**Reception and guide robot**

**Who and why**
Firms with a busy lobby want visitors met at the door and led to a meeting room. A small workshop builds the robot to order, one a year, each for a single client.

**What it does**
- Turns its head at least 50° each way to face people, speaks and listens.
- Shows pages on a colour screen of 9 inches or more.
- Offers six answer keys, 700 mm or more above the floor.
- Takes and hands over a card or a small bottle (45 to 55 mm across, up to 0.5 kg), 700 mm from its shoulder.
- Leads at 0.4 m/s or more along magnetic floor tape.
- Makes rounds for 2 hours on a charge, at 24 V.

**Size and site**
- Up to 1,050 mm wide over the arms, 1,100 to 1,450 mm tall, up to 150 kg.
- Dry, indoors; 1:12 ramps; 13 mm door sills bevelled 1:2.

**Safety**
- Slows to 0.2 m/s or less when something stands ahead at ankle height. Stops on touch before the touched part runs out of give.
- Doesn't fall when pushed with 100 N at its top.
- The body takes 200 N sideways near the floor.
- Moving limbs leave 25 mm for a finger (ISO 13854) or give way. Openings near gears follow ISO 13857.
- Emergency stop within reach of the person being led.
- One person can push it away when it is dead.

**Must fit**
- Screen mount: VESA 75.
- Panel switches: 22.3 mm holes (IEC 60947-5-1).

**Cost**
- 40,000 euro to build, labour included.
- At most 5,000 euro of that for tools that serve only this robot.

**Design reasoning**

**What the brief asks in forces**

I plan for 120 kg, or 1,177 N, with the centre of mass over the driven axle and a third of the way up. Both are estimates until the robot is weighed.
- Ramp: 1,177 × sin 4.8° = 98 N, plus 2% rolling drag, makes about 122 N.
- Arm: 0.5 kg held at full stretch.
- People: 100 N at the top, 200 N near the floor.

**Keeping the driven wheels on the floor**

1. *Two driven wheels and four castors, with rockers.* A rigid frame is simpler. But with its front castors touching 260 mm up a 1:12 ramp and its rear castors 258 mm behind the axle, the driven wheels would hang 260/12 × 258/518 = 10.8 mm in the air. So each driven wheel shares a rocker with the castor behind it. The pivot is 86 mm behind the axle, which gives the wheel 172/258 = 67% of the rocker's load. The swing of 5° each way covers the ramp's 4.8°, and no springs are needed.

2. *Wheel drive.* The ramp asks 122 N × 0.1 m / 2 = 6.1 N m of each 200 mm wheel. An 80 W motor with a 30:1 head and a 2:1 toothed belt gives 7 N m, and 15 at peak, at 48 rpm, or 0.5 m/s. On a sill's bevel the driven wheels carry 1,177 × 260/346 × 0.67 = about 590 N and ask 590 × sin 26.6° × 0.1 / 2 = 13.2 N m each, or 14.4 with the rolling drag.

**Stopping against an ankle**

3. *A sprung bumper with 25 mm of stroke, and sensors ahead of it.* Braking at 1 m/s² after 45 ms, a stop from 0.5 m/s takes 148 mm. A bumper that deep would be clumsy. Two infrared sensors therefore slow the robot to 0.15 m/s within 0.8 m of an obstacle. From there it stops in 0.15 × 0.045 + 0.15²/2 = 18 mm. The bumper's switches act on the wheel driver without any program.

**Arms that hold still and mustn't crush**

4. *Shoulders.* The stretched right arm asks an estimated 22.5 N m. A strain-wave gear would be shorter but dearer, so I use a 40 W motor with a 12:1 head and a 50-tooth worm wheel, mounted inside the chest. They give 25 N m at 30°/s. A greased worm with a 4.8° lead may creep, so a 0.2 N m brake sits on the motor, ahead of both reductions.

5. *Elbows, wrist, gripper.* These use self-locking worm gearmotors.
   - Elbow: an estimated 7.9 N m needed, 9 given; its hub slips at 12.
   - Wrist: 1.4 needed, 2 given; slips at 3.
   - Gripper: two meshed fingers open 75 mm. A flat tip holds a card and a hollow holds a bottle.

6. *Finger safety at the elbow.* The last 25 mm of the forearm's top is soft rubber. At the stop, 2° past 90°, the hard edge is still 25.5 mm from the upper arm. The forearm's leads leave through an 8 mm slot, 22 mm from the gear's teeth; ISO 13857 asks 20.

**Facing a standing visitor**

7. *Screen and head.* From eyes at 1.6 m, one metre away, the line of sight drops about 37° to the screen. The chest leans back 19°, so the screen is seen 18° off square. The head turns on two 6006 bearings by an 8 W motor and belt, with 2 N m. A head of about 4.7 kg needs about 4.7 × 0.2² × 0.79 / 0.3 = 0.5 N m to reach 45°/s in 0.3 s.

8. *Stop button on the back.* The person being led walks behind the robot. The button is about 940 mm up.

**Spending on the robot, not on tools**

9. *Shells.* Injection moulds for shells this size would break the 5,000 euro tool limit. The lower body, chest and dome are formed from 4 mm ABS over simple moulds, so their walls taper by 1° or more. Arm covers, with bosses and recesses, are printed in PA12 without tools.

10. *Batteries.* Lithium would save weight, but the mass limit doesn't ask for it and it costs more. Two 12 V, 38 Ah lead batteries weigh 26 kg and sit low. They hold 24 × 38 = 912 Wh.

**Making**
- Decks, base, rockers and arm plates: aluminium 6061, laser-cut, then tapped.
- Posts, rocker lugs and pivot blocks: sawn aluminium bar.
- Brackets: steel sheet, 2 to 5 mm, laser-cut, bent and zinc-plated.
- Axles, shoulder shafts and arm pins: turned C45 and 42CrMo4, with milled keyways. The neck shaft is aluminium.
- Shoulder housings: milled from aluminium, so that the worm's seats and one of the wheel's are bored in one block.
- Spur gears: hobbed steel, but anodised 7075 for the wrist's large gear and the fingers' gears.
- Bought: motors, matched worm sets, bearings, wheels, castors, belts, batteries, screen, computer, sensors.

**Leads**
- Shoulder leads pass a 14 mm bore, neck leads a 20 mm bore.
- Each arm unplugs under its drum. The 12.5 mm plug passes the shoulder's bore.
- A slack loop in each forearm feeds the elbow.
- The brakes' release cables bend at 50 mm radius.

**Assembly and service**
1. Bolt the posts to the base plate, and the electronics panel to the front posts.
2. Build both rockers on the bench, thread them on one 12 mm shaft and bolt them under the base.
3. Add wheels, front castors, nose sensors, bumper, batteries and waist deck.
4. Lower the bottom shell over the frame.
5. Fit screen, shoulder gearboxes and neck, then lower the chest shell.
6. Bolt on and plug in the arms; fit head and hatches.

Two rear hatches open on the batteries and the driver boards.

**Check against the brief**
- Head 50°: met, 60°.
- Screen: met, 10.4 inch on VESA 75. Speech and hearing: to be tested in a lobby.
- Keys at 700 mm: met, about 760 mm at the lowest row, with the upper arm raised to 80° and the forearm level.
- Card and bottle: the hollow suits 40 to 65 mm. Lifting 0.5 kg is to be tested; shoulder and elbow have only 11 to 14% in hand.
- Reach 700 mm: met, 326 + 280 + 180 = 786 mm to the fingertips; a bottle's centre sits about 25 mm nearer.
- Speed: met, 0.5 m/s. Tape following: to be tested.
- Two hours at 24 V: 912 Wh against about 150 W on a round; to be tested. With every drive working, and 70% of the charge usable, it would fall short: 912 × 0.7 / 350 = 1.8 hours.
- Width: met, about 980 mm with the arms straight down. Height: met, 1,285 mm.
- Mass: 120 kg estimated; to be weighed.
- Ramp: met on torque at 120 kg. At 150 kg it would exceed the continuous rating.
- Sill: to be tested; 14.4 of 15 N m leaves little. Above 125 kg the belt needs a larger reduction, for which the speed has room.
- Slowing: met, 0.15 m/s. Stop on touch: 18 of 25 mm at the front bumper, to be tested; missed at the back and at the arms. The two sensors that slow it see only ankle height, ahead, so the controller must hold all backing to creep speed. It must also let the robot drive only with both arms hanging, as a raised one would strike first. Neither rule is in the model yet. Even hanging, they stand (980 − 718) / 2 = 131 mm outside the 718 mm wide bumper on each side, and the back has no bumper. The front bumper must be as wide as the arms, and so must a rear one, whose switches block reverse. Their guides, which mustn't jam when a far end is touched, have to be worked out.
- 100 N at the top: pushed diagonally forward, with the castors turned the worst way, it holds to 1,177 × 0.16 / 1.285 = 147 N, or at least (188 − 2 × 22.5) / 1.285 = 111 N with both arms stretched forward. Pushed backwards it leans 5° on to the rocker buffers at about 1,177 × 0.086 / 1.285 = 79 N, then holds to about 150 N. To be tested. That lean comes from the rockers and stays open: either the jolt on to the buffers is worked out, or the pivot moves back to 100 × 1.285 / 1,177 = 0.109 m, where 100 N no longer starts it.
- 200 N near the floor: met at the shell's stays, 200 × 33 / (33 × 5² / 6) = 48 MPa across the screw holes, where mild steel sheet bears 140; the ABS between and below them is to be tested.
- Finger gaps: met above the forearm at the elbow. At the wrist the hub gives way; to be tested. Missed between the gripper's fingers: they close fully, with about 21 N, and their self-locking motor doesn't yield. Their drive needs a spring or slip hub. Met beside the body: with the arms close in, at a width of 950 mm, the forearm would leave 17 mm and the gripper motor's cover about 13. Arm hubs and drums are therefore 15 mm deeper, which leaves 32 mm and 13 + 15 = 28 mm, and widens the robot only to 950 + 2 × 15 = 980 mm. Low speed and current limits reduce the harm.
- Gear openings: met at the elbow's lead slot. Met at the wrist: the 52 mm wide way for the swinging link would let a finger reach the gears, so a printed guard shuts them in, like the gripper's. Its widest gap at the top, under the motor's plate, is 2.5 mm. At its foot the forearm plate's 28 mm hole runs under the wall, but the forearm's cover closes it 5 + 4.5 = 9.5 mm down, so a finger would have to turn back on itself to reach the pinion.
- Emergency stop: met, in a 22.3 mm hole.
- Pushing it dead: two handles lift the brakes; the drag of the gearheads is to be tested.
- Build cost and tools: not costed, so open until pieces, labour and moulds are priced against the 40,000 and 5,000 euro. Formed shells, printed covers and lead batteries serve them.

The shoulders have no slip clutch. They rely on the driver's current limit, and, for a push that bends the elbow, on its hub giving first. Pushed down when stretched, or back when hanging, the arm meets the elbow's stop and doesn't give way: missed. Each worm wheel needs a slip hub, set above 25 N m, that also stops the wheels. Its room in the gearbox, and how its slip is sensed, have to be worked out.

**Open points**

Not yet in the model that follows, and all needed before its release:
- Base: wider front bumper, rear bumper, an answer to the backward lean.
- Controller: all backing at creep speed, driving only with both arms hanging.
- Arms: shoulder slip hubs, a gripper drive that yields.
- Motion shown: it still drives with the forearms raised; both arms must hang first.

design.py (build123d, millimetres) builds the pieces and their assembly, and ends with product, the parts list, where each made piece names the folder of its shop programs. Its other words: bodies: what moves as one, the first standing still; joins: how the copies of a body hold; joints: a tree, each at 0 in the pose drawn; stops: copies that meet at the end of a range; loops: pins that close a linkage; couples: gears, screws, belts and cables; followers: pushed along until they touch; rolls: how it runs on the floor; springs: their two ends; cables: drawn only; order: each copy with the way it comes from, and how far; show: about six seconds of the product at work; along: threaded on before the wire is fixed; yearly: how many are made in a year; spec: the ratings, loads, sizes and flows of such a product; drives: what moves each axis; tools: tool points with their payload. Part 1 of 6:

FILE: design.py
"""Left and right are the robot's own; its left is +x, its front -y."""

import math
from collections import defaultdict
from contextlib import contextmanager
from functools import cache

from build123d import *


def sin(angle):
    return math.sin(math.radians(angle))


def cos(angle):
    return math.cos(math.radians(angle))


def tan(angle):
    return math.tan(math.radians(angle))


def polar(radius, angle):
    return radius * cos(angle), radius * sin(angle)


def grid(dx, dy, x=0, y=0):
    return [(x + i * dx / 2, y + j * dy / 2) for i in (1, -1) for j in (1, -1)]


def circle_of(d, count, start=0):
    return [polar(d / 2, start + k * 360 / count) for k in range(count)]


def both_sides(spots):
    return [(side * x, y) for side in SIDES for x, y in spots]


def around(centres, spots):
    return [(cx + x, cy + y) for cx, cy in centres for x, y in spots]


def belt_centres(belt):
    """Distance between two pulleys that an endless belt of so many teeth fits."""
    spare = belt["pitch"] * (belt["teeth"] - (belt["small"] + belt["large"]) / 2)
    step = belt["pitch"] * (belt["large"] - belt["small"]) / math.pi
    return (spare + math.sqrt(spare**2 - 2 * step**2)) / 4


SIDES = (1, -1)  # left, right
PITCH = {3: 0.5, 4: 0.7, 5: 0.8, 6: 1, 8: 1.25, 10: 1.5}  # ISO metric coarse
CLEAR = {3: 3.4, 4: 4.5, 5: 5.5, 6: 6.6, 8: 9, 10: 11}  # ISO 273 medium
LEAD_IN, PRESS, SHIM = 0.5, 0.02, 0.5

HEIGHT, WALL = 1285, 4
WAIST_Z, WAIST_HALF, WAIST_FRONT = 654, 308, 385
WAIST_BACK, BACK_SLOPE = 300, 5
TAPER, CHEST_SLOPE = 3, 19
FLAT_HALF, FACET, KINK_R, CORNER_R = 214, 20, 40, 26  # flat front, and the bevels beside it
FOOT_Z, RIM, RIM_R = 88, 8, 6
SKIRT_TOP, SKIRT_EDGE_R, SKIRT_FLANGE = 657, 10, 46
CHEST_FOOT, CHEST_TOP, CHEST_HALF, CHEST_EDGE_R = 659, 998, 226, 14
CHEEK_X, CHEEK_TOP, CHEEK_KNEE, CHEEK_CROWN = 202, 1070, 890, 92  # the arches over the shoulders
CHEEK_KNEE_R, CHEEK_CROWN_R, CHEEK_EDGE_R, CHEEK_INNER_R = 280, 170, 22, 8
CHEEK_DRAFT, CHEEK_BLEND = 1.2, 6
CUTTER_R = 3  # corners of routed openings
SCREEN_OPENING, SCREEN_UP = (230, 192), 218  # up the chest's slope from the waist
SCREEN_VIEW, SCREEN_DROP, SCREEN_DEPTH = (208, 152), 4, 22
UPPER_WINDOW, UPPER_WINDOW_UP = (118, 52), 70
LOWER_WINDOW, LOWER_WINDOW_UP = (98, 40), -329
BEZEL_RIM, BEZEL_FLANGE, BEZEL_DEPTH, PANE_T = 5, 8, 12, 3
LOWER_HATCH, LOWER_HATCH_UP = (310, 330), -225
UPPER_HATCH, UPPER_HATCH_UP = (310, 180), 135
HATCH_LAP, HATCH_T, VENT, VENT_PITCH = 22, 3, (110, 6), 14
PANEL_HOLE = 22.3  # IEC 60947-5-1
STOP_AT, KEY_AT, CHARGE_AT, RELEASE_AT = (0, 290), (110, 290), (0, -440), (90, -440)  # on the back
GRILLE_SLOT, GRILLE_PITCH = (46, 2.5), (52, 6)  # the upper window is the loudspeaker's grille
MICROPHONE, MICROPHONE_UP, MICROPHONE_PORT = (12, 6), 88, 3  # above the screen

# Head
HEAD_R, DOME_FOOT, NECK_GAP = 248, 984, 5
HEAD_Z = HEIGHT - HEAD_R
DOME_DRAFT = 1  # below its equator the dome runs straight instead of tucking in
DOME_FOOT_R = HEAD_R / cos(DOME_DRAFT) + (HEAD_Z - DOME_FOOT) * tan(DOME_DRAFT)
EYE_D, EYE_TURN, EYE_RISE, EYE_FLANGE, EYE_BACK = 110, 21, 11, 122, 233
HEAD_PLATE_Z, HEAD_PLATE_T = 986, 4
DOME_SCREWS, DOME_SCREW_Z = (48, 76, 104, 132), 1014  # degrees from +x
DOME_RESTS = (-10, -90, -170)
LAMP_BOARD, CUP_FLOOR, CUP_FEET = (60, 60), 193, [(-24, -157), (24, -157)]

# Arms
SHOULDER_Y, SHOULDER_Z = -20, 864
SHOULDER_X = WAIST_HALF - (SHOULDER_Z - WAIST_Z) * tan(TAPER)
DRUM_GAP, DRUM_END, DRUM_R, DRUM_CONE, DRUM_EDGE_R, DRUM_CROWN = 6, 160, 156, 10, 22, 4
DRUM_SCREWS = (105, 180, 255)  # degrees from the arm
COVER, FORE_COVER = 3, 2.5
ARM_X, UPPER_ARM, ARM_W, ARM_COVER_TOP, ARM_EDGE_R = 95, 326, 100, 96, 6  # so far out, the hand leaves 28 beside the body for a finger
FORE_W, FORE_H, FORE_NOSE, NOSE_BEVEL, FORE_EDGE_R = 126, 140, 308, (42, 50), 8
WRIST = (280, -26)  # along the forearm, and below its axis
HAND_ROLL, HAND_W, HAND_H, PALM_BACK, PALM_FRONT, FINGERTIP = 30, 78, 68, 50, 90, 180
THUMB_D, THUMB_END = 32, 60
PAD_NECK, PAD_NECK_TOP, PAD_NECK_END, PAD_BACK = (68, 48), -10, 356, 7
PAD_FACE, PAD_SLOPE, PAD_DEEP, PAD_AT, PAD_RIB = (122, 76), 32, 36, (364, -10), (96, 10)
KEY_CAP, KEY_PITCH, KEY_FIRST = (16, 23), (24, 35), 42
SHOULDER_RANGE, ELBOW_RANGE, ELBOW_POSE, WRIST_POSE, WRIST_SWING, HEAD_SWING = (-15, 80), (0, 90), 75, 25, 45, 60

# Bumper
BUMPER_Z, BUMPER_H, BUMPER_END, BUMPER_OUT, BUMPER_AHEAD, BUMPER_RUBBER, BUMPER_BENDS = 58, 28, -250, 25, 14, 16, (110, 36)
BUMPER_STRIP, BUMPER_TRAVEL, BUMPER_ROD_X, BUMPER_ROD_Z, BUMPER_ROD_D, BUMPER_GAP = 10, 25, 180, 65, 10, 45
BUMPER_SPRING = dict(wire=1.2, outer=18, active_coils=10, free_length=72, fitted_length=BUMPER_GAP)
BUMPER_LUG, LUG_PIN, LUG_SLOT, LUG_FLOAT, LUG_SCREWS = (28, 24, 7.9), 14, 8.05, 1.5, (9, -9)
ROD_HEAD_D, ROD_HEAD, ROD_FLAT, ROD_FLAT_END = 20, (-10, 16), 3, 12  # from the lug's pin
GUIDE_BLOCK, GUIDE_FOOT, GUIDE_BORE, GUIDE_SCREWS = (36, 70), 12, BUMPER_ROD_D + 0.2, [(0, 12), (0, 58)]
BUMPER_STOP = 18  # of the stroke, used in a stop from creep speed
BUMPER_Y = -WAIST_FRONT - BUMPER_OUT - BUMPER_AHEAD  # the strip's inner face
GUIDE_Y = BUMPER_Y + LUG_PIN + ROD_HEAD[1] + BUMPER_GAP
SWITCH, SWITCH_HOLES, SWITCH_PLUNGER, SWITCH_STROKE = (27.8, 15.9, 10.3), [(11.1, -5.15), (-11.1, 5.15)], (6.3, 8.6), 2.1  # V3 microswitch, held 0.9 past its operating point

# Running gear
# Each driven wheel shares a rocker with the castor behind it, so that all six wheels keep to the floor on a 1:12 ramp or a 13 mm sill
WHEEL_D, WHEEL_W, TRACK, AXLE_D = 200, 50, 540, 20
AXLE_Z, PILLOW_H, PILLOW_BOLTS, PILLOW_FOOT, PILLOW_X = WHEEL_D / 2, 33.3, 95, 14, (60, 170)  # UCP204
BASE_Z, BASE_T, BASE_OUT = 170, 10, 12
BASE_TOP = BASE_Z + BASE_T
HUB_X = (TRACK - WHEEL_W) / 2
AXLE_START, AXLE_COLLAR, AXLE_END, AXLE_KEYS = 36, 5, HUB_X + WHEEL_W - 1, [(221, 32), (TRACK / 2, 36)]
WHEEL_BELT = dict(pitch=5, small=30, large=60, teeth=105, width=25, face=30, hub=8, line=0.57)  # HTD 5M; it carries 314 N at the wheel's peak
PULLEY_X = HUB_X - AXLE_COLLAR - WHEEL_BELT["face"] - WHEEL_BELT["hub"]
WHEEL_MOTOR_X, WHEEL_MOTOR_Z, WHEEL_MOTOR_HOLES = 196, 90, circle_of(44, 4, 45)
WHEEL_MOTOR_Y = -math.sqrt(belt_centres(WHEEL_BELT) ** 2 - (AXLE_Z - WHEEL_MOTOR_Z) ** 2)
MOTOR_BRACKET_T, MOTOR_BRACKET_W, MOTOR_FEET = 4, 104, grid(24, 76, -30, 0)
RELEASE_PIVOT, RELEASE_ARM, RELEASE_PULL, RELEASE_STOP, RELEASE_HOLE = (-21, 0, -160), 26, 6, -125, 12.3  # the brake's lever, from the motor's face
BOWDEN_D, BOWDEN_BEND = 5, 10  # its sheath, and the least radius of its bends in diameters
CASTOR_H, CASTOR_D, CASTOR_TRAIL, CASTOR_PLATE_T, CASTOR_HOLES = 100, 75, 30, 2.5, grid(61.5, 51.5)
FRONT_CASTORS, REAR_CASTORS = both_sides([(80, -290)]), both_sides([(150, 228)])
PIVOT_Y, PIVOT_Z, PIVOT_D, PIVOT_BLOCK, PIVOT_FOOT, PIVOT_SCREWS = 86, 116, 12, (20, 40), 14, [(0, 13), (0, -13)]
PIVOT_GAP, PIVOT_BUSH = 1.1, 17  # the gap takes a bush's flange
ROCKER_Z, ROCKER_T, ROCKER_SWING = AXLE_Z + PILLOW_H, 10, 5
ROCKER_TOP = ROCKER_Z + ROCKER_T
ROCKER_X, ROCKER_Y, ROCKER_ARM, ROCKER_WAIST = (PIVOT_BLOCK[0] / 2 + PIVOT_GAP, 196), (-205, 268), 135, (-70, 112)
ROCKER_TAB, ROCKER_WINDOW = (232, -183), (40, 170)
ROCKER_EDGE_BREAK = 0.3  # on the cut edges of both faces
LUGS_X = (ROCKER_X[0] + PIVOT_BLOCK[0] / 2, ROCKER_X[1] - PIVOT_BLOCK[0] / 2)
PIVOT_X = LUGS_X[1] + PIVOT_BLOCK[0] + PIVOT_GAP
PIVOT_LENGTH = math.floor(2 * PIVOT_X + PIVOT_BLOCK[0])
BUFFER_D, ROCKER_BUFFER_H, NECK_BUFFER_H = 20, 15, 24
BUFFER_REACH = (BASE_Z - ROCKER_BUFFER_H - PIVOT_Z - (ROCKER_TOP - PIVOT_Z) / cos(ROCKER_SWING)) / tan(ROCKER_SWING) - BUFFER_D / 2
ROCKER_BUFFERS = both_sides([(REAR_CASTORS[0][0], PIVOT_Y + end * BUFFER_REACH) for end in SIDES])
BRACKET_T, RANGE_BRACKET_T, DOME_BRACKET_T = 2, 3, 4
ARCH_X, ARCH_LENGTH = HUB_X - 3, 176
GUARD_X, GUARD_Y, GUARD_FOOT, GUARD_WALL, GUARD_R = (PULLEY_X - 5, HUB_X - 2), (-182, 56), 45, 2, 40
GUARD_EAR_T, GUARD_SCREWS = 4, [(186, -80), (218, -193)]
TAPE_SENSOR, TAPE_SENSOR_Y, TAPE_SENSOR_Z, TAPE_SCREW_X, TAPE_FEET = (160, 24, 28), -390, 40, 35, both_sides([(100, -370)])
OBSTACLE_SENSOR, OBSTACLE_X, OBSTACLE_HOLES = (60, 26, 28), 110, both_sides([(20, 0)])
RANGE_Y, RANGE_Z, RANGE_FEET = -368, WAIST_Z + LOWER_WINDOW_UP * cos(TAPER), both_sides([(18, -345)])

# Frame, batteries and electrics
POST, DECK_T, DECK_INSET = 30, 6, 12
WAIST_DECK_TOP, SHOULDER_DECK_TOP, SHOULDER_DECK, SHOULDER_DECK_Y = SKIRT_TOP - WALL, 946, (400, 330), -25
FRONT_POSTS, REAR_POSTS = both_sides([(215, -215)]), both_sides([(215, 190)])
SEAM_GUIDE, SEAM_INSET = (21.5, 18, 10), 26.5  # lower and upper radius, height
SKIRT_SCREWS = both_sides([(130, 28 - WAIST_FRONT), (WAIST_HALF - SEAM_INSET, -180), (WAIST_HALF - SEAM_INSET, 140), (130, WAIST_BACK - SEAM_INSET)])
SKIRT_STAY_Y, SKIRT_STAY_Z, SKIRT_STAY_FEET, STAY_T = (-160, 180), BASE_TOP + 33, [(298, -11), (298, 11)], 5
BATTERY, BATTERY_Y, STRAP_W, TRAY_W = (165, 197, 170), 40, 40, 400
BATTERY_PAD_T, BATTERY_PAD_IN = 7.5, 25  # on top and flank, so far from the edge; a battery's case may be 2 over or under its size
STRAP_SCREWS, TRAY_SCREWS = both_sides([(186, 0)]), grid(372, 130)
CABLE_HOLE, WAIST_HOLE, WAIST_CABLE_HOLES = 36, 50, both_sides([(150, -115)])
MOTOR_LEAD_HOLE, FRONT_LEAD_HOLE, RELEASE_LEAD_HOLE = (40, -92), (0, -240), (114, -148)
BASE_CABLE_HOLES = [*both_sides([MOTOR_LEAD_HOLE, RELEASE_LEAD_HOLE]), FRONT_LEAD_HOLE]
PANEL, PANEL_T, PANEL_Z = (460, 330), 6, 465
PANEL_SCREWS = grid(2 * FRONT_POSTS[0][0], 300)
PANEL_UNITS = {"Computer": (95, 90), "Wheel driver": (-125, 100), "Contactor": (-150, -5), "Fuse block": (-135, -110), "Converter": (20, -115), "Charge relay": (150, -130)}
CASES = {"Computer": (180, 110, 45), "Wheel driver": (120, 90, 35), "Contactor": (56, 44, 58), "Fuse block": (110, 56, 32), "Converter": (110, 70, 36), "Amplifier": (90, 56, 28), "Joint fuses": (84, 34, 30)}
CASES |= {"Charge relay": (40, 30, 30), "Speaker": (112, 48, 42)}
EAR, EAR_T = 7, 2
DECK_UNITS = {"Amplifier": (0, -215), "Joint fuses": (0, 108)}
DECK_HOLE, DECK_HOLE_D = (-120, -125), 20
FAN_AT, FAN_HOLES = (-10, -20), grid(71.5, 71.5)
INPUT_BOARD, INPUT_BOARD_AT = (100, 80), (150, -50)
DRIVER_BOARD, DRIVERS_AT = (100, 70), both_sides([(65, -70), (65, 50)])
DRIVERS = ("Joint driver", "Neck driver", "Joint driver", "Hand driver")
DRIVER_PLUGS = {"power": (-31, 27), "bus in": (18, 28), "bus out": (32.5, 28), "motor A": (-34, -26), "motor B": (-14, -26)}
DRIVER_PLUGS |= {"encoder": (8, -27), "pot": (28, -27), "limit 1": (44, -14), "limit 2": (44, 0), "extra": (44, 14)}
INPUT_PLUGS = {name: (x, 31) for name, x in (("power", -31), ("coil", -19), ("stop", -9), ("wheel driver", 3), ("bus", 16), ("bus out", 31))}
INPUT_PLUGS |= {name: (x, -31) for name, x in (("left bumper", -32), ("right bumper", -20), ("tape", -3), ("range", 15), ("button", 30))}
INPUT_PLUGS |= {"keypad": (42, 0), "left obstacle": (42, -20), "right obstacle": (42, 20), "charge relay": (-43, 14)}
LAMP_PLUG = (0, 22)
BOARD_T, BOARD_EDGE, BOARD_LIFT = 1.6, 5, 8
MONITOR, MONITOR_GAP, MONITOR_UP, VESA = (246, 184, 34), 2, SCREEN_UP - SCREEN_DROP, grid(75, 75)
MONITOR_BAY = (50, 44, 6)  # for its plugs
CRADLE_T, CRADLE_W, CRADLE_DEPTH, CRADLE_FEET = 4, 150, SCREEN_DEPTH + MONITOR_GAP + MONITOR[2], grid(110, 22, 0, -290)
RANGE_HOLES = both_sides([(18.5, 0)])

# Neck
NECK_BEARING, NECK_BORE, NECK_SPACER = (30, 55, 13), 20, 11  # 6006
NECK_TOP = SHOULDER_DECK_TOP - DECK_T
NECK_SPAN = 2 * NECK_BEARING[2] + NECK_SPACER
NECK_HOUSING_D, NECK_FLANGE_D, NECK_SCREWS = 68, 98, circle_of(84, 4, 45)
NECK_BELT = dict(pitch=3, small=20, large=80, teeth=110, width=9, face=13, hub=9, line=0.38)  # HTD 3M
NECK_MOTOR_Y, NECK_MOTOR_HOLES, NECK_MOTOR_FEET = belt_centres(NECK_BELT), circle_of(28, 4, 45), both_sides([(32, 0)])
NECK_STOP_R, NECK_STOP_TURN = 130, HEAD_SWING + 9
FLANGE_D, FLANGE_PCD, FLANGE_PILOT = 64, 50, 30  # six M5, on neck and shoulder shafts alike
VANE_T, VANE_LIFT, VANE_R, SENSOR_R, SENSOR_HOLES = 1.5, 5, 45, 40, [(14, 9.5), (14, -9.5)]
NECK_PULLEY_Z = SHOULDER_DECK_TOP + VANE_LIFT + VANE_T
NECK_FLANGE_Z = NECK_PULLEY_Z + NECK_BELT["face"] + NECK_BELT["hub"]
NECK_KEY, NECK_KEY_LENGTH, NUT_H = (NECK_PULLEY_Z + 7.5, 26), 22, 9  # the key's square end reaches through the vane
BRACKET_FEET = [(-22, 0), (-36, 0)]

# Shoulder gearbox, measured outward along its axis from the chest's side
WORM_MODULE, WORM_D, WHEEL_TEETH, WORM_LENGTH, WORM_BACKLASH = 2, 24, 50, 40, 0.3
WORM_HELIX = math.degrees(math.asin(WORM_MODULE / WORM_D))
WORM_LEAD = math.pi * WORM_MODULE / cos(WORM_HELIX)
WHEEL_PITCH_D = WORM_MODULE * WHEEL_TEETH / cos(WORM_HELIX)
WORM_DROP = (WORM_D + WHEEL_PITCH_D) / 2
SHOULDER_BEARING, WORM_BEARING, SHOULDER_BORE = (25, 47, 12), (15, 32, 9), 14  # 6005, 6002
HOUSING_OUT, HOUSING_IN, HOUSING_HALF, HOUSING_FOOT, HOUSING_R = -24, -81, 62, 96, 8
WORM_Z, POCKET_D, POCKET_FLOOR, WHEEL_FACE, WHEEL_HUB_D, SHOULDER_SPACER = -60, 110, -42, 20, 44, 4
WHEEL_HUB = (HOUSING_IN + SHOULDER_SPACER, POCKET_FLOOR - SHOULDER_SPACER)
SHOULDER_KEY = (sum(WHEEL_HUB) / 2, 28)
LID_T, LID_EARS = 15, (-HOUSING_HALF, 22)
LID_RELIEF = 0.5  # off each side of the lid, which goes in between the worm's cap and the motor's adapter
LID_IN = HOUSING_IN - LID_T
HOUSING_SCREWS, HOUSING_DOWELS = [(-50, 50), (-50, -50), (87, 25), (87, -25)], [(-34, 54), (-34, -54)]  # down, along y
UPPER_POST_Y, UPPER_POST_SCREWS = 82, (-42, 8)
WORM_BORE, WORM_WAY = WORM_BEARING[1] + 0.02, 29  # the bearings are pressed up to the worm's shoulders, and slide into these seats
WORM_CAP_D, WORM_CAP_SPIGOT, WORM_CAP_T, WORM_ADAPTER, WORM_CAP_SCREWS = 60, 6.5, 5, 16, grid(40, 30)
WORM_SEAT = HOUSING_HALF - WORM_CAP_SPIGOT - SHIM - WORM_BEARING[2]
WORM_BORE_DEPTH = HOUSING_HALF - WORM_SEAT + 0.05
WORM_END, WORM_GRUB = HOUSING_HALF + WORM_ADAPTER - 3, HOUSING_HALF + 7
SHAFT_FACE, SHAFT_FLANGE_T, SHAFT_END = -10, 12, -113
SHAFT_MID, STOP_PINS, LIMIT_TURN = 30, [polar(42, 66), polar(42, -66)], 64.5  # the shaft's middle position is 30 degrees forward
STOP_D, STOP_PIN_DEPTH, STOP_ARM_DEPTH = 8, 14, 20
TAB_SLOT, TAB_SLOT_END, NIPPLE_AT = (5, 2.2), LID_IN - 2, (28, 40)  # the slot is that of a lock washer MB5
ANCHOR_LIFT, ANCHOR_T, ANCHOR_HOLE, ANCHOR_SCREWS = 30, 3, 14, [(42, 12), (42, -12)]
SHOULDER_POSE = SHAFT_MID - 3.5 * 360 / WHEEL_TEETH

# Arm frames, elbows, wrist and gripper
ARM_PLATE_T, ARM_PLATE_W, ARM_INSIDE, ARM_SPACERS = 8, 84, 68, grid(134, 60, 133, 0)
ARM_COVER_SCREWS, SPACER_D = [(110, 22), (298, 22)], 12
DRUM_BACK_Z, DRUM_BACK_T, DRUM_BACK_R, DRUM_BACK_SCREWS, HUB_FLANGE = 9, 6, DRUM_R - 6, circle_of(78, 3, 30), (90, 6)
PIN_D, PIN_COLLAR, PIN_SQUARE, ELBOW_BEARING, BEARING_FLANGE = 12, 16, 9, (12, 28, 8), 1.5  # F6001
SQUARE_PLAY = 0.1  # off the pin's flats, in the forearm plates' broached squares
ELBOW_GEARS = dict(module=1.25, small=20, large=48, face=10)
WRIST_GEARS = dict(module=1, small=18, large=44, face=8)
GRIP_GEARS = dict(module=1, small=17, large=34, face=6)
GEAR_BACKLASH, GEAR_HUB, GEAR_GAP, MOTOR_PLATE_T = 0.1, 6.5, 0.5, 3
ELBOW_MOTOR = dict(box=(58, 40, 33), end=18, can=(31.5, 52), shaft=(8, 20, 7), boss=13, holes=grid(48, 30, -11, 0), thread=4, lift=25, sleeves=grid(34, 58, -24, 0))
SMALL_MOTOR = dict(box=(46, 32, 25), end=14.5, can=(24.4, 31), shaft=(6, 20, 5.5), boss=10, holes=grid(33, 18, -8.5, 0), thread=3, lift=20, sleeves=grid(26, 46, -18, 0))
ELBOW_SLIP = dict(d=45, seat=35, span=(3, 36), nut=16, torque=12)  # from the inside of the plate beside it
WRIST_SLIP = dict(d=30, seat=22, span=(1.1, 28), nut=13, torque=3)
ELBOW_STOP_R, ELBOW_STOP_D, ELBOW_STOP_LENGTH, OVERRUN = 27, 12, 16, 2  # the stops lie so many degrees beyond the ranges
POT_D, POT_LENGTH, POT_GRUB, POT_HOLES = 34, 18, 15, [(0, 22), (0, -22)]
FORE_PLATE_T, FORE_INSIDE, FORE_PLATE, FORE_CHIN = 5, ARM_W + 2, (-30, 301, -58, 34), (240, -65)
FORE_SPACERS, FORE_COVER_SCREWS = [(100, -42), (100, 22), (205, 22), (255, 20)], [(100, -13), (213, -13)]
FORE_WINDOWS = [[(34, 22), (34, -36), (58, -46), (86, -46), (86, 22)], [(114, 22), (114, -46), (200, -46), (200, 4), (182, 22)]]
LINK_W, LINK_H, LINK_HUB, HAND_SCREWS = 40, 42, 28, circle_of(32, 4, 45)  # hand flange: four M4
LINK_FLANK, LINK_LEAD, WRIST_STOP_R = PALM_BACK - 14, 20, 34.5
LIP, LIP_LAP, LIP_T = (ARM_W / 2 + 3, ARM_W / 2 + 28), 14, 2  # along the forearm; the hard edge stays 25 clear of the upper arm
LEAD_SLOT = 8  # for the forearm's leads; it keeps fingers from the elbow's gears, by ISO 13857
LEAD_WRAP, LEAD_DROP, LEAD_LOOP, LEAD_LOOP_FOOT = 31, 3, (118, 154), -56  # their radius round the elbow, and their slack loop in the forearm
ARM_SOCKET_D, ARM_PLUG, SOCKET_WEB = 12, (12.5, 30), 4
ELBOW_KEY, WRIST_KEYS = (-15, 25), [(-36, 20), (0, 28)]
PALM_WALL, PALM_SPAN, PALM_FLOOR, PALM_SKIN, GRIP_PINION_X = 8, (-30, 24), (-7, -1), 2, 79
FINGER_WASHER, PALM_LEAD, PALM_HOLE, PALM_HOLE_AT = 1, (-3.5, 0), 9, (PALM_BACK + PALM_WALL + 7, 27)
FINGER_TOP, FINGER_BLADE, FINGER_HUB, FINGER_SCREWS, FINGER_PAD = 28.5, (-32, 126), 28, [(-3, 10), (-3, -10)], (11, 44, 2)
FINGER_HOLLOW, FINGER_KNEE, FINGER_STOP_R, FINGER_STOP_D = (52, -3), (53, 5), 9, 3  # from its pivot
GEAR_GUARD_R, GEAR_GUARD_TOP, GEAR_GUARD_WALL, GRIP_POT, GRIP_POT_HOLES = 20, 8.5, 1.5, (16, 5), [(0, 13.5), (0, -13.5)]
PALM_COVER_SCREWS = [(PALM_BACK + PALM_WALL / 2, z) for z in (14, -20)]


def centres(gears):
    return gears["module"] * (gears["small"] + gears["large"]) / 2


ELBOW_STOP_SWING = (ELBOW_RANGE[1] - ELBOW_RANGE[0]) / 2 + OVERRUN
ELBOW_STOP_AT = polar(ELBOW_STOP_R, -sum(ELBOW_RANGE) / 2)
LINK_SPLAY = math.degrees(math.atan2((LINK_H - LINK_HUB) / 2, LINK_FLANK))
WRIST_STOP_TURN = WRIST_SWING + OVERRUN + LINK_SPLAY + math.degrees(math.asin((LINK_HUB / 2 * cos(LINK_SPLAY) + SPACER_D / 2) / WRIST_STOP_R))
WRIST_STOPS = around([WRIST], [polar(WRIST_STOP_R, side * WRIST_STOP_TURN - WRIST_POSE) for side in SIDES])
PIVOT_A, PIVOT_U = GRIP_PINION_X + centres(GRIP_GEARS), GRIP_GEARS["module"] * GRIP_GEARS["large"] / 2
GRIP_OPENING = 75
GRIP_SWING = round(math.degrees(math.asin(GRIP_OPENING / 2 / (FINGERTIP - PIVOT_A))))

# Faces of the body, each with its origin at the waist and z outward
CHEST_FRONT = Plane((0, -WAIST_FRONT, WAIST_Z), (1, 0, 0), (0, -cos(CHEST_SLOPE), sin(CHEST_SLOPE)))
CHEST_BACK = Plane((0, WAIST_BACK, WAIST_Z), (-1, 0, 0), (0, cos(BACK_SLOPE), sin(BACK_SLOPE)))
SKIRT_FRONT = Plane((0, -WAIST_FRONT, WAIST_Z), (1, 0, 0), (0, -cos(TAPER), sin(TAPER)))
SKIRT_BACK = Plane((0, WAIST_BACK, WAIST_Z), (-1, 0, 0), (0, cos(TAPER), sin(TAPER)))
PANEL_FACE = Plane((0, FRONT_POSTS[0][1] + POST / 2 + PANEL_T, PANEL_Z), (-1, 0, 0), (0, 1, 0))
ALONG_X, ALONG_Y, FLIP, QUARTER = Rot(0, 90, 0), Rot(-90, 0, 0), Rot(180, 0, 0), Rot(0, 0, 90)


def body_side(side):
    """The shoulder axis where it leaves the chest, tilted with the body's taper."""
    return Location((side * SHOULDER_X, SHOULDER_Y, SHOULDER_Z), (0, -side * TAPER, 0))


def gearbox(side):
    """z outward along the shoulder axis, x down. The right gearbox is the left one turned round."""
    return body_side(side) * Rot(0, 0, 90 - 90 * side) * ALONG_X


def worm_axis(side):
    """z rearward along the worm, x down."""
    return gearbox(side) * Pos(WORM_DROP, 0, WORM_Z) * Rot(-90 * side, 0, 0)


def upper_arm(side):
    return gearbox(side) * Rot(0, 0, -side * SHOULDER_POSE)


def elbow(side):
    """z outward along the elbow's pin, x along the forearm."""
    return upper_arm(side) * Pos(UPPER_ARM, 0, ARM_X) * Rot(0, 0, -side * ELBOW_POSE)


def forearm(side):
    """x along the forearm, y up."""
    return elbow(side) * Rot(90 + 90 * side, 0, 0)


def axle(side):
    """z outward along a wheel's axle, x down."""
    return Pos(0, 0, AXLE_Z) * Rot(0, 0, 90 - 90 * side) * ALONG_X


def outward(side, x, y, z=0):
    """An upright spot whose x points away from the middle."""
    return Location((side * x, y, z), (0, 0, 90 - 90 * side))


def eye(side):
    """z along the eye's axis from the dome's centre, y up."""
    return Pos(0, 0, HEAD_Z) * Rot(0, 0, side * EYE_TURN) * Rot(90 - EYE_RISE, 0, 0)


def skirt_side(side, y):
    """A spot on the lower shell's side, z outward."""
    return Location((side * (WAIST_HALF + (WAIST_Z - SKIRT_STAY_Z) * tan(TAPER)), y, SKIRT_STAY_Z), (0, side * (90 - TAPER), 0))


def dome_side(turn):
    """A spot on the dome's skirt, z outward."""
    return Rot(0, 0, turn) * Pos(DOME_FOOT_R - (DOME_SCREW_Z - DOME_FOOT) * tan(DOME_DRAFT), 0, DOME_SCREW_Z) * ALONG_X


# ---- Features


def rod(d, z0, z1, mode=Mode.ADD):
    with Locations((0, 0, (z0 + z1) / 2)):
        Cylinder(d / 2, abs(z1 - z0), mode=mode)


def bore(d, z0, z1):
    rod(d, z0, z1, Mode.SUBTRACT)


def slab(length, width, z0, z1, at=(0, 0), mode=Mode.ADD):
    with Locations((*at, (z0 + z1) / 2)):
        Box(length, width, abs(z1 - z0), mode=mode)


def holes(spots, d, z0, z1):
    with Locations(*spots):
        bore(d, z0, z1)


def tapped(size, depth):
    """A blind thread down from z = 0, with its tap drill three pitches deeper."""
    bore(size, 0, -depth)
    bore(round(size - PITCH[size], 1), 0, -depth - 3 * PITCH[size])


def countersunk(size, depth):
    """A hole down from z = 0 for an ISO 10642 head."""
    bore(CLEAR[size], 0, -depth)
    Cone(0, 1.12 * size, 1.12 * size, align=(Align.CENTER, Align.CENTER, Align.MAX), mode=Mode.SUBTRACT)


def lead_in(piece, *rims, size=LEAD_IN):
    """Chamfers the round edges given as (diameter, z)."""
    circles = piece.edges().filter_by(GeomType.CIRCLE)
    chamfer([e for e in circles for d, z in rims if abs(2 * e.radius - d) < 0.005 and abs(e.arc_center.Z - z) < 0.005], size)


def eased(d, depth):
    """A hole down from z = 0, with a lead-in."""
    bore(d, 0, -depth)
    Cone(d / 2, d / 2 + LEAD_IN, LEAD_IN, align=(Align.CENTER, Align.CENTER, Align.MAX), mode=Mode.SUBTRACT)


def arc_slot(centre, radius, swing, width, z0, z1):
    """A slot round a centre, swing degrees each side of +x."""
    with BuildSketch(mode=Mode.PRIVATE) as outline:
        SlotArc(Edge.make_circle(radius, start_angle=-swing, end_angle=swing).moved(Pos(centre)), width)
    extrude(outline.sketch.moved(Pos(0, 0, z0)), z1 - z0, dir=(0, 0, 1), mode=Mode.SUBTRACT)


KEYS = {12: (4, 4, 2.5, 1.8), 20: (6, 6, 3.5, 2.8), 25: (8, 5, 3.1, 2), 30: (8, 5, 3.1, 2)}  # DIN 6885: width, height, depth in shaft and hub; low keys on hollow shafts


def key_seat(d, z, length):
    """Cuts a keyway into the +x side of a shaft."""
    width, _, depth, _ = KEYS[d]
    with BuildSketch(Plane((d / 2 - depth, 0, z), (0, 0, 1), (1, 0, 0)), mode=Mode.PRIVATE) as seat:
        SlotOverall(length, width)
    extrude(seat.sketch, depth + 1, mode=Mode.SUBTRACT)


def keyed_bore(d, z0, z1):
    width, _, _, depth = KEYS[d]
    bore(d, z0, z1)
    slab(d / 2 + depth, width, z0, z1, (d / 4 + depth / 2, 0), Mode.SUBTRACT)


def bent(line, t, radius=None):
    """The section of sheet t thick, bent along a centre line."""
    spots, radius = [Vector(p) for p in line], radius or t
    ways = [(b - a).normalized() for a, b in zip(spots, spots[1:])]
    pairs = list(zip(ways[:1] + ways, ways + ways[-1:]))
    mitres = [Vector(-a.Y - b.Y, a.X + b.X) * (t / 2 / (1 + a.dot(b))) for a, b in pairs]
    with BuildSketch(mode=Mode.PRIVATE) as section:
        Polygon(*[p - m for p, m in zip(spots, mitres)], *[p + m for p, m in zip(spots, mitres)][::-1], align=None)
        for spot, mitre, (a, b) in list(zip(spots, mitres, pairs))[1:-1]:
            inward = mitre * math.copysign(1, a.cross(b).Z)
            fillet(section.vertices().sort_by_distance(spot + inward)[0], radius)
            fillet(section.vertices().sort_by_distance(spot - inward)[0], radius + t)
    return section.sketch


def gear_outline(module, teeth, helix=0, addendum=1):
    """Involute teeth of 20 degrees, the first on +x."""
    pitch = module * teeth / 2 / cos(helix)
    base, root, tip = pitch * cos(20), pitch - 1.25 * module, pitch + addendum * module

    def involute(radius):
        angle = math.acos(min(base / radius, 1))
        return math.degrees(math.tan(angle) - angle)

    half = 90 / teeth - math.degrees(GEAR_BACKLASH / 2 / pitch) + involute(pitch)
    start = root + 0.35 * module
    flank = [(r, half - involute(r)) for r in (start + (tip - start) * k / 4 for k in range(5))]
    foot = flank[0][1] + math.degrees(0.28 * module / root)
    edges = []
    for k in range(teeth):
        mid, ahead = 360 * k / teeth, 360 * (k + 1) / teeth
        rise = [polar(root, mid - foot), *(polar(r, mid - a) for r, a in flank)]
        fall = [*(polar(r, mid + a) for r, a in flank[::-1]), polar(root, mid + foot)]
        edges += [Edge.make_spline([Vector(p) for p in rise]), Edge.make_line(rise[-1], fall[0])]
        edges += [Edge.make_spline([Vector(p) for p in fall]), Edge.make_line(fall[-1], polar(root, ahead - foot))]
    return Face(Wire(edges))


# ---- Body shells


def waist_outline(inset, kink=KINK_R, corner=CORNER_R):
    """The body's plan at the waist, drawn in by inset."""
    setback = (WAIST_HALF - FLAT_HALF) * tan(FACET)
    half = [(FLAT_HALF, -WAIST_FRONT), (WAIST_HALF, setback - WAIST_FRONT), (WAIST_HALF, WAIST_BACK - setback), (FLAT_HALF, WAIST_BACK)]
    with BuildSketch(mode=Mode.PRIVATE) as plan:
        Polygon(*half, *[(-x, y) for x, y in half[::-1]], align=None)
        fillet([v for v in plan.vertices() if abs(v.X) > WAIST_HALF - 1], corner)
        fillet([v for v in plan.vertices() if abs(abs(v.X) - FLAT_HALF) < 0.1], kink)
        offset(amount=-inset)
    return plan.sketch


def skirt_body(inset, rim=RIM):
    """The lower shell filled solid, drawn in by inset, on the rim that stiffens its foot."""
    top, foot = SKIRT_TOP - inset, FOOT_Z + WALL - inset
    spread = (WAIST_Z - foot) * tan(TAPER)
    with BuildPart() as body:
        with BuildSketch(Plane.XY.offset(foot)):
            add(waist_outline(inset - spread))
        extrude(amount=top - foot, taper=TAPER)
        fillet(body.edges().group_by(Axis.Z)[-1], SKIRT_EDGE_R - inset)
        with BuildSketch(Plane.XY.offset(foot)):
            add(waist_outline(-spread - rim))
        extrude(amount=-2 * WALL)
        ledge = body.faces().filter_by(Plane.XY).sort_by(Axis.Z)[1]
        fillet(ledge.inner_wires()[0].edges(), RIM_R + inset)
    return body.part


def opening(size, up=0):
    with BuildSketch(mode=Mode.PRIVATE) as outline:
        with Locations((0, up)):
            RectangleRounded(*size, CUTTER_R + 0.5)
    return outline.sketch


def hatch_screws(size, up=0):
    return [(i * (size[0] + HATCH_LAP) / 2, up + j * size[1] / 2) for i in (1, -1) for j in (1, 0, -1)]


def skirt_top_opening():
    return waist_outline(SKIRT_FLANGE, SKIRT_FLANGE + KINK_R, SKIRT_FLANGE + CORNER_R)


@cache
def make_lower_shell():
    with BuildPart() as shell:
        add(skirt_body(0))
        split(bisect_by=Plane.XY.offset(FOOT_Z))
        add(skirt_body(WALL, RIM + 6), mode=Mode.SUBTRACT)
        with BuildSketch(Plane.XY.offset(SKIRT_TOP)):
            add(skirt_top_opening())
        with BuildSketch(SKIRT_FRONT):
            add(opening(LOWER_WINDOW, LOWER_WINDOW_UP))
        with BuildSketch(SKIRT_BACK):  # battery hatch
            add(opening(LOWER_HATCH, LOWER_HATCH_UP))
        extrude(amount=-2 * WALL, mode=Mode.SUBTRACT)
        holes(SKIRT_SCREWS, CLEAR[4], SKIRT_TOP, SKIRT_TOP - WALL - 1)
        with Locations(SKIRT_BACK.location):
            holes(hatch_screws(LOWER_HATCH, LOWER_HATCH_UP), 5, 1, -2 * WALL)
            holes([CHARGE_AT], 20.5, 1, -2 * WALL)
            holes(both_sides([RELEASE_AT]), RELEASE_HOLE, 1, -2 * WALL)
        holes([skirt_side(side, y) for side in SIDES for y in SKIRT_STAY_Y], CLEAR[5], 1, -2 * WALL)
    return shell.part


def chest_front_y(z):
    return (z - WAIST_Z) * tan(CHEST_SLOPE) - WAIST_FRONT


def chest_back_y(z):
    return WAIST_BACK - (z - WAIST_Z) * tan(BACK_SLOPE)


def cheek_body(inset, low):
    """The left cheek: the bevel of the waist, carried up and arched over the shoulder."""
    start = CHEEK_X - 10
    knees = [(chest_back_y(CHEEK_KNEE + 30), CHEEK_KNEE + 30), (chest_front_y(CHEEK_KNEE), CHEEK_KNEE)]
    crown = [(SHOULDER_Y + CHEEK_CROWN, CHEEK_TOP), (SHOULDER_Y - CHEEK_CROWN, CHEEK_TOP)]
    with BuildPart() as cheek:
        with BuildSketch(Plane.YZ.offset(start)) as arch:
            Polygon((chest_front_y(low), low), (chest_back_y(low), low), knees[0], *crown, knees[1], align=None)
            for spot, radius in (*zip(crown, [CHEEK_CROWN_R] * 2), *zip(knees, (CHEEK_CROWN_R, CHEEK_KNEE_R))):
                fillet(arch.vertices().sort_by_distance(spot)[0], radius)
            offset(amount=(FLAT_HALF - 3 - start) * tan(FACET) - inset / cos(FACET), kind=Kind.INTERSECTION)
        extrude(amount=WAIST_HALF + 20 - start, taper=FACET)
        split(bisect_by=Plane((WAIST_HALF - inset, 0, WAIST_Z), z_dir=(-cos(TAPER), 0, -sin(TAPER))))
        split(bisect_by=Plane((CHEEK_X + inset, 0, WAIST_Z), z_dir=(cos(CHEEK_DRAFT), 0, -sin(CHEEK_DRAFT))))
        inner, outer = cheek.faces().filter_by(lambda face: abs(face.normal_at().X) > 0.99).sort_by(Axis.X)
        fillet([e for e in outer.edges() if e.center().Z > low + 80], CHEEK_EDGE_R - inset)
        fillet([e for e in inner.edges() if e.center().Z > low + 80], CHEEK_INNER_R - inset)
    return cheek.part


def chest_body(inset, foot=CHEST_FOOT):
    """The chest filled solid, drawn in by inset."""
    low = foot - 100
    cheek = cheek_body(inset, low)
    with BuildPart() as body:
        with BuildSketch(Plane.YZ):
            Polygon((chest_front_y(low), low), (chest_back_y(low), low), (chest_back_y(CHEST_TOP), CHEST_TOP), (chest_front_y(CHEST_TOP), CHEST_TOP), align=None)
            offset(amount=-inset, kind=Kind.INTERSECTION)
        extrude(amount=WAIST_HALF, both=True)
        for side in SIDES:
            split(bisect_by=Plane((side * (CHEST_HALF - inset), 0, WAIST_Z), z_dir=(-side * cos(CHEEK_DRAFT), 0, -sin(CHEEK_DRAFT))))
        fillet([e for e in body.edges() if e.center().Z > low + 80], CHEST_EDGE_R - inset)
        add([cheek, cheek.mirror(Plane.YZ)])
        split(bisect_by=Plane.XY.offset(foot))
        for side in SIDES:
            crease = (side * (CHEEK_X + inset + (CHEST_TOP - WAIST_Z) * tan(CHEEK_DRAFT)), 0, CHEST_TOP - 2 * inset)
            fillet(body.edges().sort_by_distance(crease)[0], CHEEK_BLEND + inset)
    return body.part


@cache
def make_chest_shell():
    with BuildPart() as shell:
        add(chest_body(0))
        add(chest_body(WALL, CHEST_FOOT - 10), mode=Mode.SUBTRACT)
        bore(2 * (DOME_FOOT_R + NECK_GAP), CHEST_TOP - 2 * WALL, HEIGHT)
        with BuildSketch(CHEST_FRONT):
            add([opening(SCREEN_OPENING, SCREEN_UP), opening(UPPER_WINDOW, UPPER_WINDOW_UP)])
        with BuildSketch(CHEST_BACK):  # service hatch
            add(opening(UPPER_HATCH, UPPER_HATCH_UP))
        extrude(amount=-2 * WALL, mode=Mode.SUBTRACT)
        with Locations(CHEST_BACK.location):
            holes(hatch_screws(UPPER_HATCH, UPPER_HATCH_UP), 5, 1, -2 * WALL)
            holes([STOP_AT, KEY_AT], PANEL_HOLE, 1, -2 * WALL)
        with Locations(*[gearbox(side) for side in SIDES]):  # behind the drums
            bore(FLANGE_D + 6, 1, -2 * WALL)
            holes(HOUSING_SCREWS, CLEAR[5], 1, -2 * WALL)
    return shell.part


def dome_body(inset, foot=DOME_FOOT):
    with BuildPart() as body:
        with BuildSketch(Plane.XZ):
            with BuildLine():
                crown = CenterArc((0, HEAD_Z), HEAD_R - inset, DOME_DRAFT, 90 - DOME_DRAFT)
                Polyline(crown @ 1, (0, foot), (DOME_FOOT_R - inset + (DOME_FOOT - foot) * tan(DOME_DRAFT), foot), crown @ 0)
            make_face()
        revolve(axis=Axis.Z)
    return body.part


@cache
def make_dome():
    with BuildPart() as dome:
        add(dome_body(0))
        add(dome_body(WALL, DOME_FOOT - 10), mode=Mode.SUBTRACT)
        holes([eye(side) for side in SIDES], EYE_D + 0.6, HEAD_R - 30, HEAD_R + 1)
        holes([dome_side(turn) for turn in DOME_SCREWS], CLEAR[4], 1, -2 * WALL)
    return dome.part


@cache
def make_eye_lens():
    """Its front lies just under the dome's face, its flange on the dome's inside."""
    with BuildPart() as lens:
        Sphere(HEAD_R - 1)
        rod(EYE_D, EYE_BACK, HEAD_R, Mode.INTERSECT)
        with BuildPart():
            Sphere(HEAD_R - WALL - 0.05)
            rod(EYE_FLANGE, EYE_BACK, HEAD_R, Mode.INTERSECT)
    return lens.part


def bezel(size, depth):
    """A block that stands flush in an opening of the shell, with a flange that is bonded behind it."""
    with BuildPart() as block:
        with BuildSketch():
            RectangleRounded(*[side - 0.6 for side in size], CUTTER_R + 0.5)
        extrude(amount=-depth)
        with BuildSketch(Plane.XY.offset(-WALL)):
            RectangleRounded(*[side + 2 * BEZEL_FLANGE for side in size], BEZEL_FLANGE)
        extrude(amount=-COVER)
    return block.part


def window_bezel(size):
    with BuildPart() as frame:
        add(bezel(size, BEZEL_DEPTH))
        slab(*[side - 2 * BEZEL_RIM + 0.4 for side in size], 0, -PANE_T - 1, mode=Mode.SUBTRACT)
        slab(*[side - 2 * (BEZEL_RIM + PANE_T) for side in size], 0, -BEZEL_DEPTH, mode=Mode.SUBTRACT)
    return frame.part


def screen_funnel(grow):
    with BuildPart() as funnel:
        with BuildSketch():
            Rectangle(*[side - 2 * BEZEL_RIM + 2 * grow for side in SCREEN_OPENING])
        with BuildSketch(Plane.XY.offset(-SCREEN_DEPTH)):
            with Locations((0, -SCREEN_DROP)):
                Rectangle(*[side + 2 * grow for side in SCREEN_VIEW])
        loft(ruled=True)
    return funnel.part


def window_pane(size):
    with BuildPart() as pane:
        with BuildSketch():
            RectangleRounded(*[side - 2 * BEZEL_RIM for side in size], 1)
        extrude(amount=PANE_T)
    return pane.part


def hatch(size):
    with BuildPart() as lid:
        with BuildSketch():
            RectangleRounded(*[side + 2 * HATCH_LAP for side in size], 12)
            with Locations(*hatch_screws(size)):
                Circle(CLEAR[4] / 2, mode=Mode.SUBTRACT)
            with GridLocations(VENT[0] + 24, VENT_PITCH, 2, 7):
                SlotOverall(*VENT, mode=Mode.SUBTRACT)
        extrude(amount=HATCH_T)
    return lid.part


def make_monitor_surround():
    with BuildPart() as surround:
        add([bezel(SCREEN_OPENING, WALL + COVER), screen_funnel(COVER)])
        with Locations((0, MICROPHONE_UP)):
            rod(MICROPHONE[0] + 4, -WALL, -SCREEN_DEPTH)
            bore(MICROPHONE[0], MICROPHONE[1] - SCREEN_DEPTH, -SCREEN_DEPTH)
            bore(MICROPHONE_PORT, 0, -SCREEN_DEPTH)
        add(screen_funnel(0), mode=Mode.SUBTRACT)
    return surround.part


def make_upper_bezel():
    return window_bezel(UPPER_WINDOW)


def make_lower_bezel():
    return window_bezel(LOWER_WINDOW)


def make_upper_window():
    with BuildPart() as grille:
        add(window_pane(UPPER_WINDOW))
        with BuildSketch():
            with GridLocations(*GRILLE_PITCH, 2, 6):
                SlotOverall(*GRILLE_SLOT)
        extrude(amount=PANE_T, mode=Mode.SUBTRACT)
    return grille.part


def make_lower_window():
    return window_pane(LOWER_WINDOW)


def make_lower_hatch():
    return hatch(LOWER_HATCH)


def make_upper_hatch():
    return hatch(UPPER_HATCH)


def bumper_outline(out):
    return Pos(0, -BUMPER_AHEAD) * waist_outline(-out, *BUMPER_BENDS)


def bumper_band(inner, outer):
    with BuildSketch(mode=Mode.PRIVATE) as band:
        add(bumper_outline(outer))
        add(bumper_outline(inner), mode=Mode.SUBTRACT)
        split(bisect_by=Plane.XZ.offset(-BUMPER_END))
    return band.sketch


STRIP_SCREWS = [Location((side * BUMPER_ROD_X + x, BUMPER_Y - BUMPER_STRIP, BUMPER_H / 2), (90, 0, 0)) for side in SIDES for x in LUG_SCREWS]


@cache
def make_bumper_strip():
    with BuildPart() as strip:
        extrude(bumper_band(BUMPER_OUT, BUMPER_OUT + BUMPER_STRIP), BUMPER_H, dir=(0, 0, 1))
        with Locations(*STRIP_SCREWS):  # under the rubber
            countersunk(4, BUMPER_STRIP)
    return strip.part


def make_bumper_rubber():
    """A D-section fender profile, laid round the strip."""
    inner = BUMPER_OUT + BUMPER_STRIP
    with BuildPart() as rubber:
        extrude(bumper_band(inner, inner + BUMPER_RUBBER), BUMPER_H, dir=(0, 0, 1))
        outside = bumper_outline(inner + BUMPER_RUBBER).wire()
        fillet([e for e in rubber.edges().filter_by(Plane.XY) if outside.distance_to((*tuple(e @ 0.5)[:2], 0)) < 0.01], BUMPER_H / 2 - 2)
    return rubber.part


# ---- Arm covers and hands


def drum_outline(inset):
    end, radius = DRUM_END - inset, DRUM_R - inset / cos(DRUM_CONE)
    with BuildSketch(mode=Mode.PRIVATE) as outline:
        with BuildLine():
            corner = (radius - (end - DRUM_GAP) * tan(DRUM_CONE), end)
            Polyline((0, end + DRUM_CROWN), (0, DRUM_GAP), (radius, DRUM_GAP), corner)
            TangentArc((0, end + DRUM_CROWN), corner, tangent=(1, 0))
        make_face()
        fillet(outline.vertices().sort_by_distance(corner)[0], DRUM_EDGE_R - inset)
    return outline.sketch


def drum_screw(turn):
    return Rot(0, 0, turn) * Pos(DRUM_R - 1.5, 0, DRUM_BACK_Z + DRUM_BACK_T / 2) * ALONG_X


@cache
def make_shoulder_drum():
    """z outward along the shoulder axis, x down the arm."""
    with BuildPart() as drum:
        with BuildSketch(Plane.XZ):
            add(drum_outline(0))
            add(drum_outline(COVER), mode=Mode.SUBTRACT)
            with Locations((DRUM_BACK_R + 0.3, DRUM_GAP)):  # seat for the back plate
                Rectangle(3, DRUM_BACK_Z + DRUM_BACK_T - DRUM_GAP, align=Align.MIN)
        revolve(axis=Axis.Z)
        slab(DRUM_R, ARM_W + 2, 0, ARM_X + ARM_W / 2 + 1, (DRUM_R / 2 + 20, 0), Mode.SUBTRACT)
        with Locations(*[drum_screw(turn) for turn in DRUM_SCREWS]):
            bore(CLEAR[3], 0, -10)
            bore(7, 0, 5)
    return drum.part


def arm_cover_body(inset):
    half = ARM_W / 2 - inset
    with BuildPart() as body:
        with BuildSketch():
            SlotCenterPoint((UPPER_ARM / 2, 0), (UPPER_ARM, 0), 2 * half)
        extrude(amount=half, both=True)
        fillet(body.edges().filter_by(Plane.XY), ARM_EDGE_R - inset)
    return body.part


@cache
def make_arm_cover():
    """One half, front or rear; x down the arm from the shoulder, z across."""
    with BuildPart() as cover:
        add(arm_cover_body(0))
        add(arm_cover_body(COVER), mode=Mode.SUBTRACT)
        split(bisect_by=Plane.YZ.offset(ARM_COVER_TOP))
        split(bisect_by=Plane.ZX.offset(0.2))
        for side in SIDES:
            with Locations(*[Location((*spot, side * ARM_W / 2), (90 - 90 * side, 0, 0)) for spot in ARM_COVER_SCREWS]):
                rod(12, -1, ARM_INSIDE / 2 + ARM_PLATE_T - ARM_W / 2)
                countersunk(3, 10)
        holes([(UPPER_ARM, 0)], 20, -ARM_W, ARM_W)
        arc_slot((UPPER_ARM, 0), ELBOW_STOP_R, ELBOW_STOP_SWING + 3, ELBOW_STOP_D + 2, -ARM_W, ARM_W)
        slab(ARM_W, ARM_W, -LEAD_SLOT / 2, LEAD_SLOT / 2, (UPPER_ARM + ARM_W / 2 - 8, 0), Mode.SUBTRACT)  # way for the forearm's leads
    return cover.part

def forearm_body(inset):
    half = FORE_H / 2
    with BuildPart() as body:
        with BuildSketch():
            with BuildLine():
                Polyline((0, -half), (FORE_NOSE, -half), (FORE_NOSE, half - NOSE_BEVEL[1]), (FORE_NOSE - NOSE_BEVEL[0], half), (0, half))
                ThreePointArc((0, half), (-half, 0), (0, -half))
            make_face()
            offset(amount=-inset, kind=Kind.INTERSECTION)
        extrude(amount=FORE_W / 2 - inset, both=True)
        fillet([e for e in body.edges() if abs(e.center().Z) > 1 or e.center().X > 1], FORE_EDGE_R - inset)
    return body.part


def forearm_cover():
    """x along the forearm from the elbow, y up. It slides on from the front."""
    with BuildPart() as cover:
        add(forearm_body(0))
        add(forearm_body(FORE_COVER), mode=Mode.SUBTRACT)
        slab(FORE_H, 2 * FORE_H, -ARM_W / 2 - 3, ARM_W / 2 + 3, (-FORE_H / 2, 0), Mode.SUBTRACT)
        slab(FORE_H + ARM_W + 6, 2 * FORE_H, -ARM_W / 2 - 3, ARM_W / 2 + 3, (-FORE_H / 2, FORE_H - ARM_W / 2 - 6), Mode.SUBTRACT)  # the upper arm swings here
        slab(2 * LIP[1], FORE_H, -ARM_W / 2 - 3, ARM_W / 2 + 3, (0, FORE_H / 2), Mode.SUBTRACT)
        slab(LIP_LAP + FORE_COVER, FORE_COVER, -ARM_W / 2 - 5, ARM_W / 2 + 5, (LIP[1] + (LIP_LAP + FORE_COVER) / 2, FORE_H / 2 - LIP_T - FORE_COVER / 2))  # seat for the lip
        slab(LIP_LAP, LIP_T, -ARM_W / 2 - 3, ARM_W / 2 + 3, (LIP[1] + LIP_LAP / 2, (FORE_H - LIP_T) / 2), Mode.SUBTRACT)
        slab(FORE_H, FORE_H - 2 * FORE_EDGE_R, FORE_COVER - FORE_W / 2, FORE_W / 2 - FORE_COVER, (-FORE_H / 2, 0), Mode.SUBTRACT)
        slab(FORE_H, 2 - 2 * FORE_CHIN[1], -FORE_INSIDE / 2 - FORE_PLATE_T - 0.5, FORE_INSIDE / 2 + FORE_PLATE_T + 0.5, (-FORE_H / 2, 0), Mode.SUBTRACT)  # the plates pass here
        for side in SIDES:
            with Locations(*[Location((*spot, side * FORE_W / 2), (90 - 90 * side, 0, 0)) for spot in FORE_COVER_SCREWS]):
                rod(12, -1, FORE_INSIDE / 2 + FORE_PLATE_T - FORE_W / 2)
                countersunk(4, 12)
    return cover.part


def make_elbow_lip():
    """The soft end of the forearm's top: it folds away under a finger as the elbow closes."""
    with BuildPart() as lip:  # flush and white like the cover
        slab(LIP[1] + LIP_LAP - LIP[0], ARM_W + 5.6, 0, LIP_T, ((LIP[0] + LIP[1] + LIP_LAP) / 2, 0))
    return lip.part


NOSE_TILT = math.degrees(math.atan2(NOSE_BEVEL[1], NOSE_BEVEL[0]))
NOSE_BUTTON = Location((FORE_NOSE - NOSE_BEVEL[0] / 2, FORE_H / 2 - NOSE_BEVEL[1] / 2, 0), (0, 0, 90 - NOSE_TILT)) * ALONG_X


def make_left_forearm_cover():
    with BuildPart() as cover:
        add(forearm_cover())
        slab(40, PAD_NECK[1] + 1, -PAD_NECK[0] / 2 - 0.5, PAD_NECK[0] / 2 + 0.5, (FORE_NOSE, PAD_NECK_TOP - PAD_NECK[1] / 2), Mode.SUBTRACT)
        holes([NOSE_BUTTON], 16.3, 1, -2 * COVER)
    return cover.part


def make_right_forearm_cover():
    with BuildPart() as cover:
        add(forearm_cover())
        slab(80, 90, -LINK_W / 2 - 6, LINK_W / 2 + 6, (FORE_NOSE, WRIST[1] + 37 - 45), Mode.SUBTRACT)  # the wrist link swings here
    return cover.part


KEYPAD = Location((*PAD_AT, 0), (0, 0, -PAD_SLOPE)) * Rot(-90, 0, 0)  # x down the face, y outward, z out of it
KEYS_AT = [(KEY_FIRST + row * KEY_PITCH[0], column * KEY_PITCH[1] / 2) for row in range(3) for column in (1, -1)]
PAD_SCREWS = grid(PAD_FACE[0] - 12, PAD_FACE[1] - 12, PAD_FACE[0] / 2, 0)
PAD_NECK_FACE = Location((PAD_NECK_END, PAD_NECK_TOP - PAD_NECK[1] / 2, 0)) * ALONG_X
PAD_NECK_SCREWS = [(22, 6), (-22, 6)]


def make_keypad_neck():
    """It hangs on the forearm's two front spacers and reaches out through the nose."""
    (rear, rear_y), (front, front_y) = FORE_SPACERS[2:]
    with BuildPart() as neck:
        slab(PAD_NECK_END - front + 20, PAD_NECK[1], -PAD_NECK[0] / 2, PAD_NECK[0] / 2, ((PAD_NECK_END + front - 20) / 2, PAD_NECK_TOP - PAD_NECK[1] / 2))
        fillet(neck.edges().filter_by(Axis.X), 3)
        with BuildSketch():
            Polygon((rear, rear_y - 10), (front - 20, PAD_NECK_TOP - 8), (front + 30, PAD_NECK_TOP - 8), (front + 8, front_y + 6), (rear, rear_y + 8), align=None)
        extrude(amount=PAD_NECK[0] / 2 - 4, both=True)
        with Locations(*FORE_SPACERS[2:]):
            rod(SPACER_D + 8, 0.2 - FORE_INSIDE / 2, FORE_INSIDE / 2 - 0.2)
            bore(SPACER_D + 0.4, -FORE_W, FORE_W)
        with Locations(PAD_NECK_FACE):
            slab(PAD_NECK[0] - 8, PAD_NECK[1] - 8, -12, -150, mode=Mode.SUBTRACT)
            bore(20, 0, -12)
            holes(PAD_NECK_SCREWS, 3.3, 0, -12)
    return neck.part


def keypad_outline(inset):
    with BuildSketch(mode=Mode.PRIVATE) as outline:
        top, nose = Vector(PAD_AT), Vector(PAD_AT) + Vector(polar(PAD_FACE[0], -PAD_SLOPE))
        chin = nose + Vector(polar(PAD_DEEP, -PAD_SLOPE - 90))
        heel = (PAD_NECK_END, PAD_NECK_TOP - PAD_NECK[1] - 4)
        Polygon(heel, (chin.X - 44, chin.Y + 44 * tan(PAD_SLOPE) - 4), chin, nose, top, (PAD_NECK_END, top.Y), align=None)
        offset(amount=-inset, kind=Kind.INTERSECTION)
    return outline.sketch


def make_keypad_housing():
    with BuildPart() as housing:
        extrude(keypad_outline(0), PAD_FACE[1] / 2, both=True)
        with Locations(KEYPAD):
            slab(PAD_RIB[0], 2 * PAD_RIB[1], -4, -PAD_DEEP + 4, (PAD_RIB[0] / 2 + 2, PAD_FACE[1] / 2))  # the rib on its outer side
        split(bisect_by=Plane.YZ.offset(PAD_NECK_END))
        with BuildSketch():
            add(keypad_outline(COVER))
            split(bisect_by=Plane.YZ.offset(PAD_NECK_END + PAD_BACK))
        extrude(amount=PAD_FACE[1] / 2 - COVER, both=True, mode=Mode.SUBTRACT)
        with Locations(KEYPAD):
            slab(PAD_FACE[0] - 2 * COVER - 2, PAD_FACE[1] - 2 * COVER - 2, 1, -2 * COVER, (PAD_FACE[0] / 2, 0), Mode.SUBTRACT)
            with Locations(*PAD_SCREWS):
                rod(9, 0, -14)
                bore(2.3, 0, -12)
        with Locations(PAD_NECK_FACE):
            bore(20, -1, PAD_BACK)
            holes(PAD_NECK_SCREWS, CLEAR[4], -1, PAD_BACK)
    return housing.part
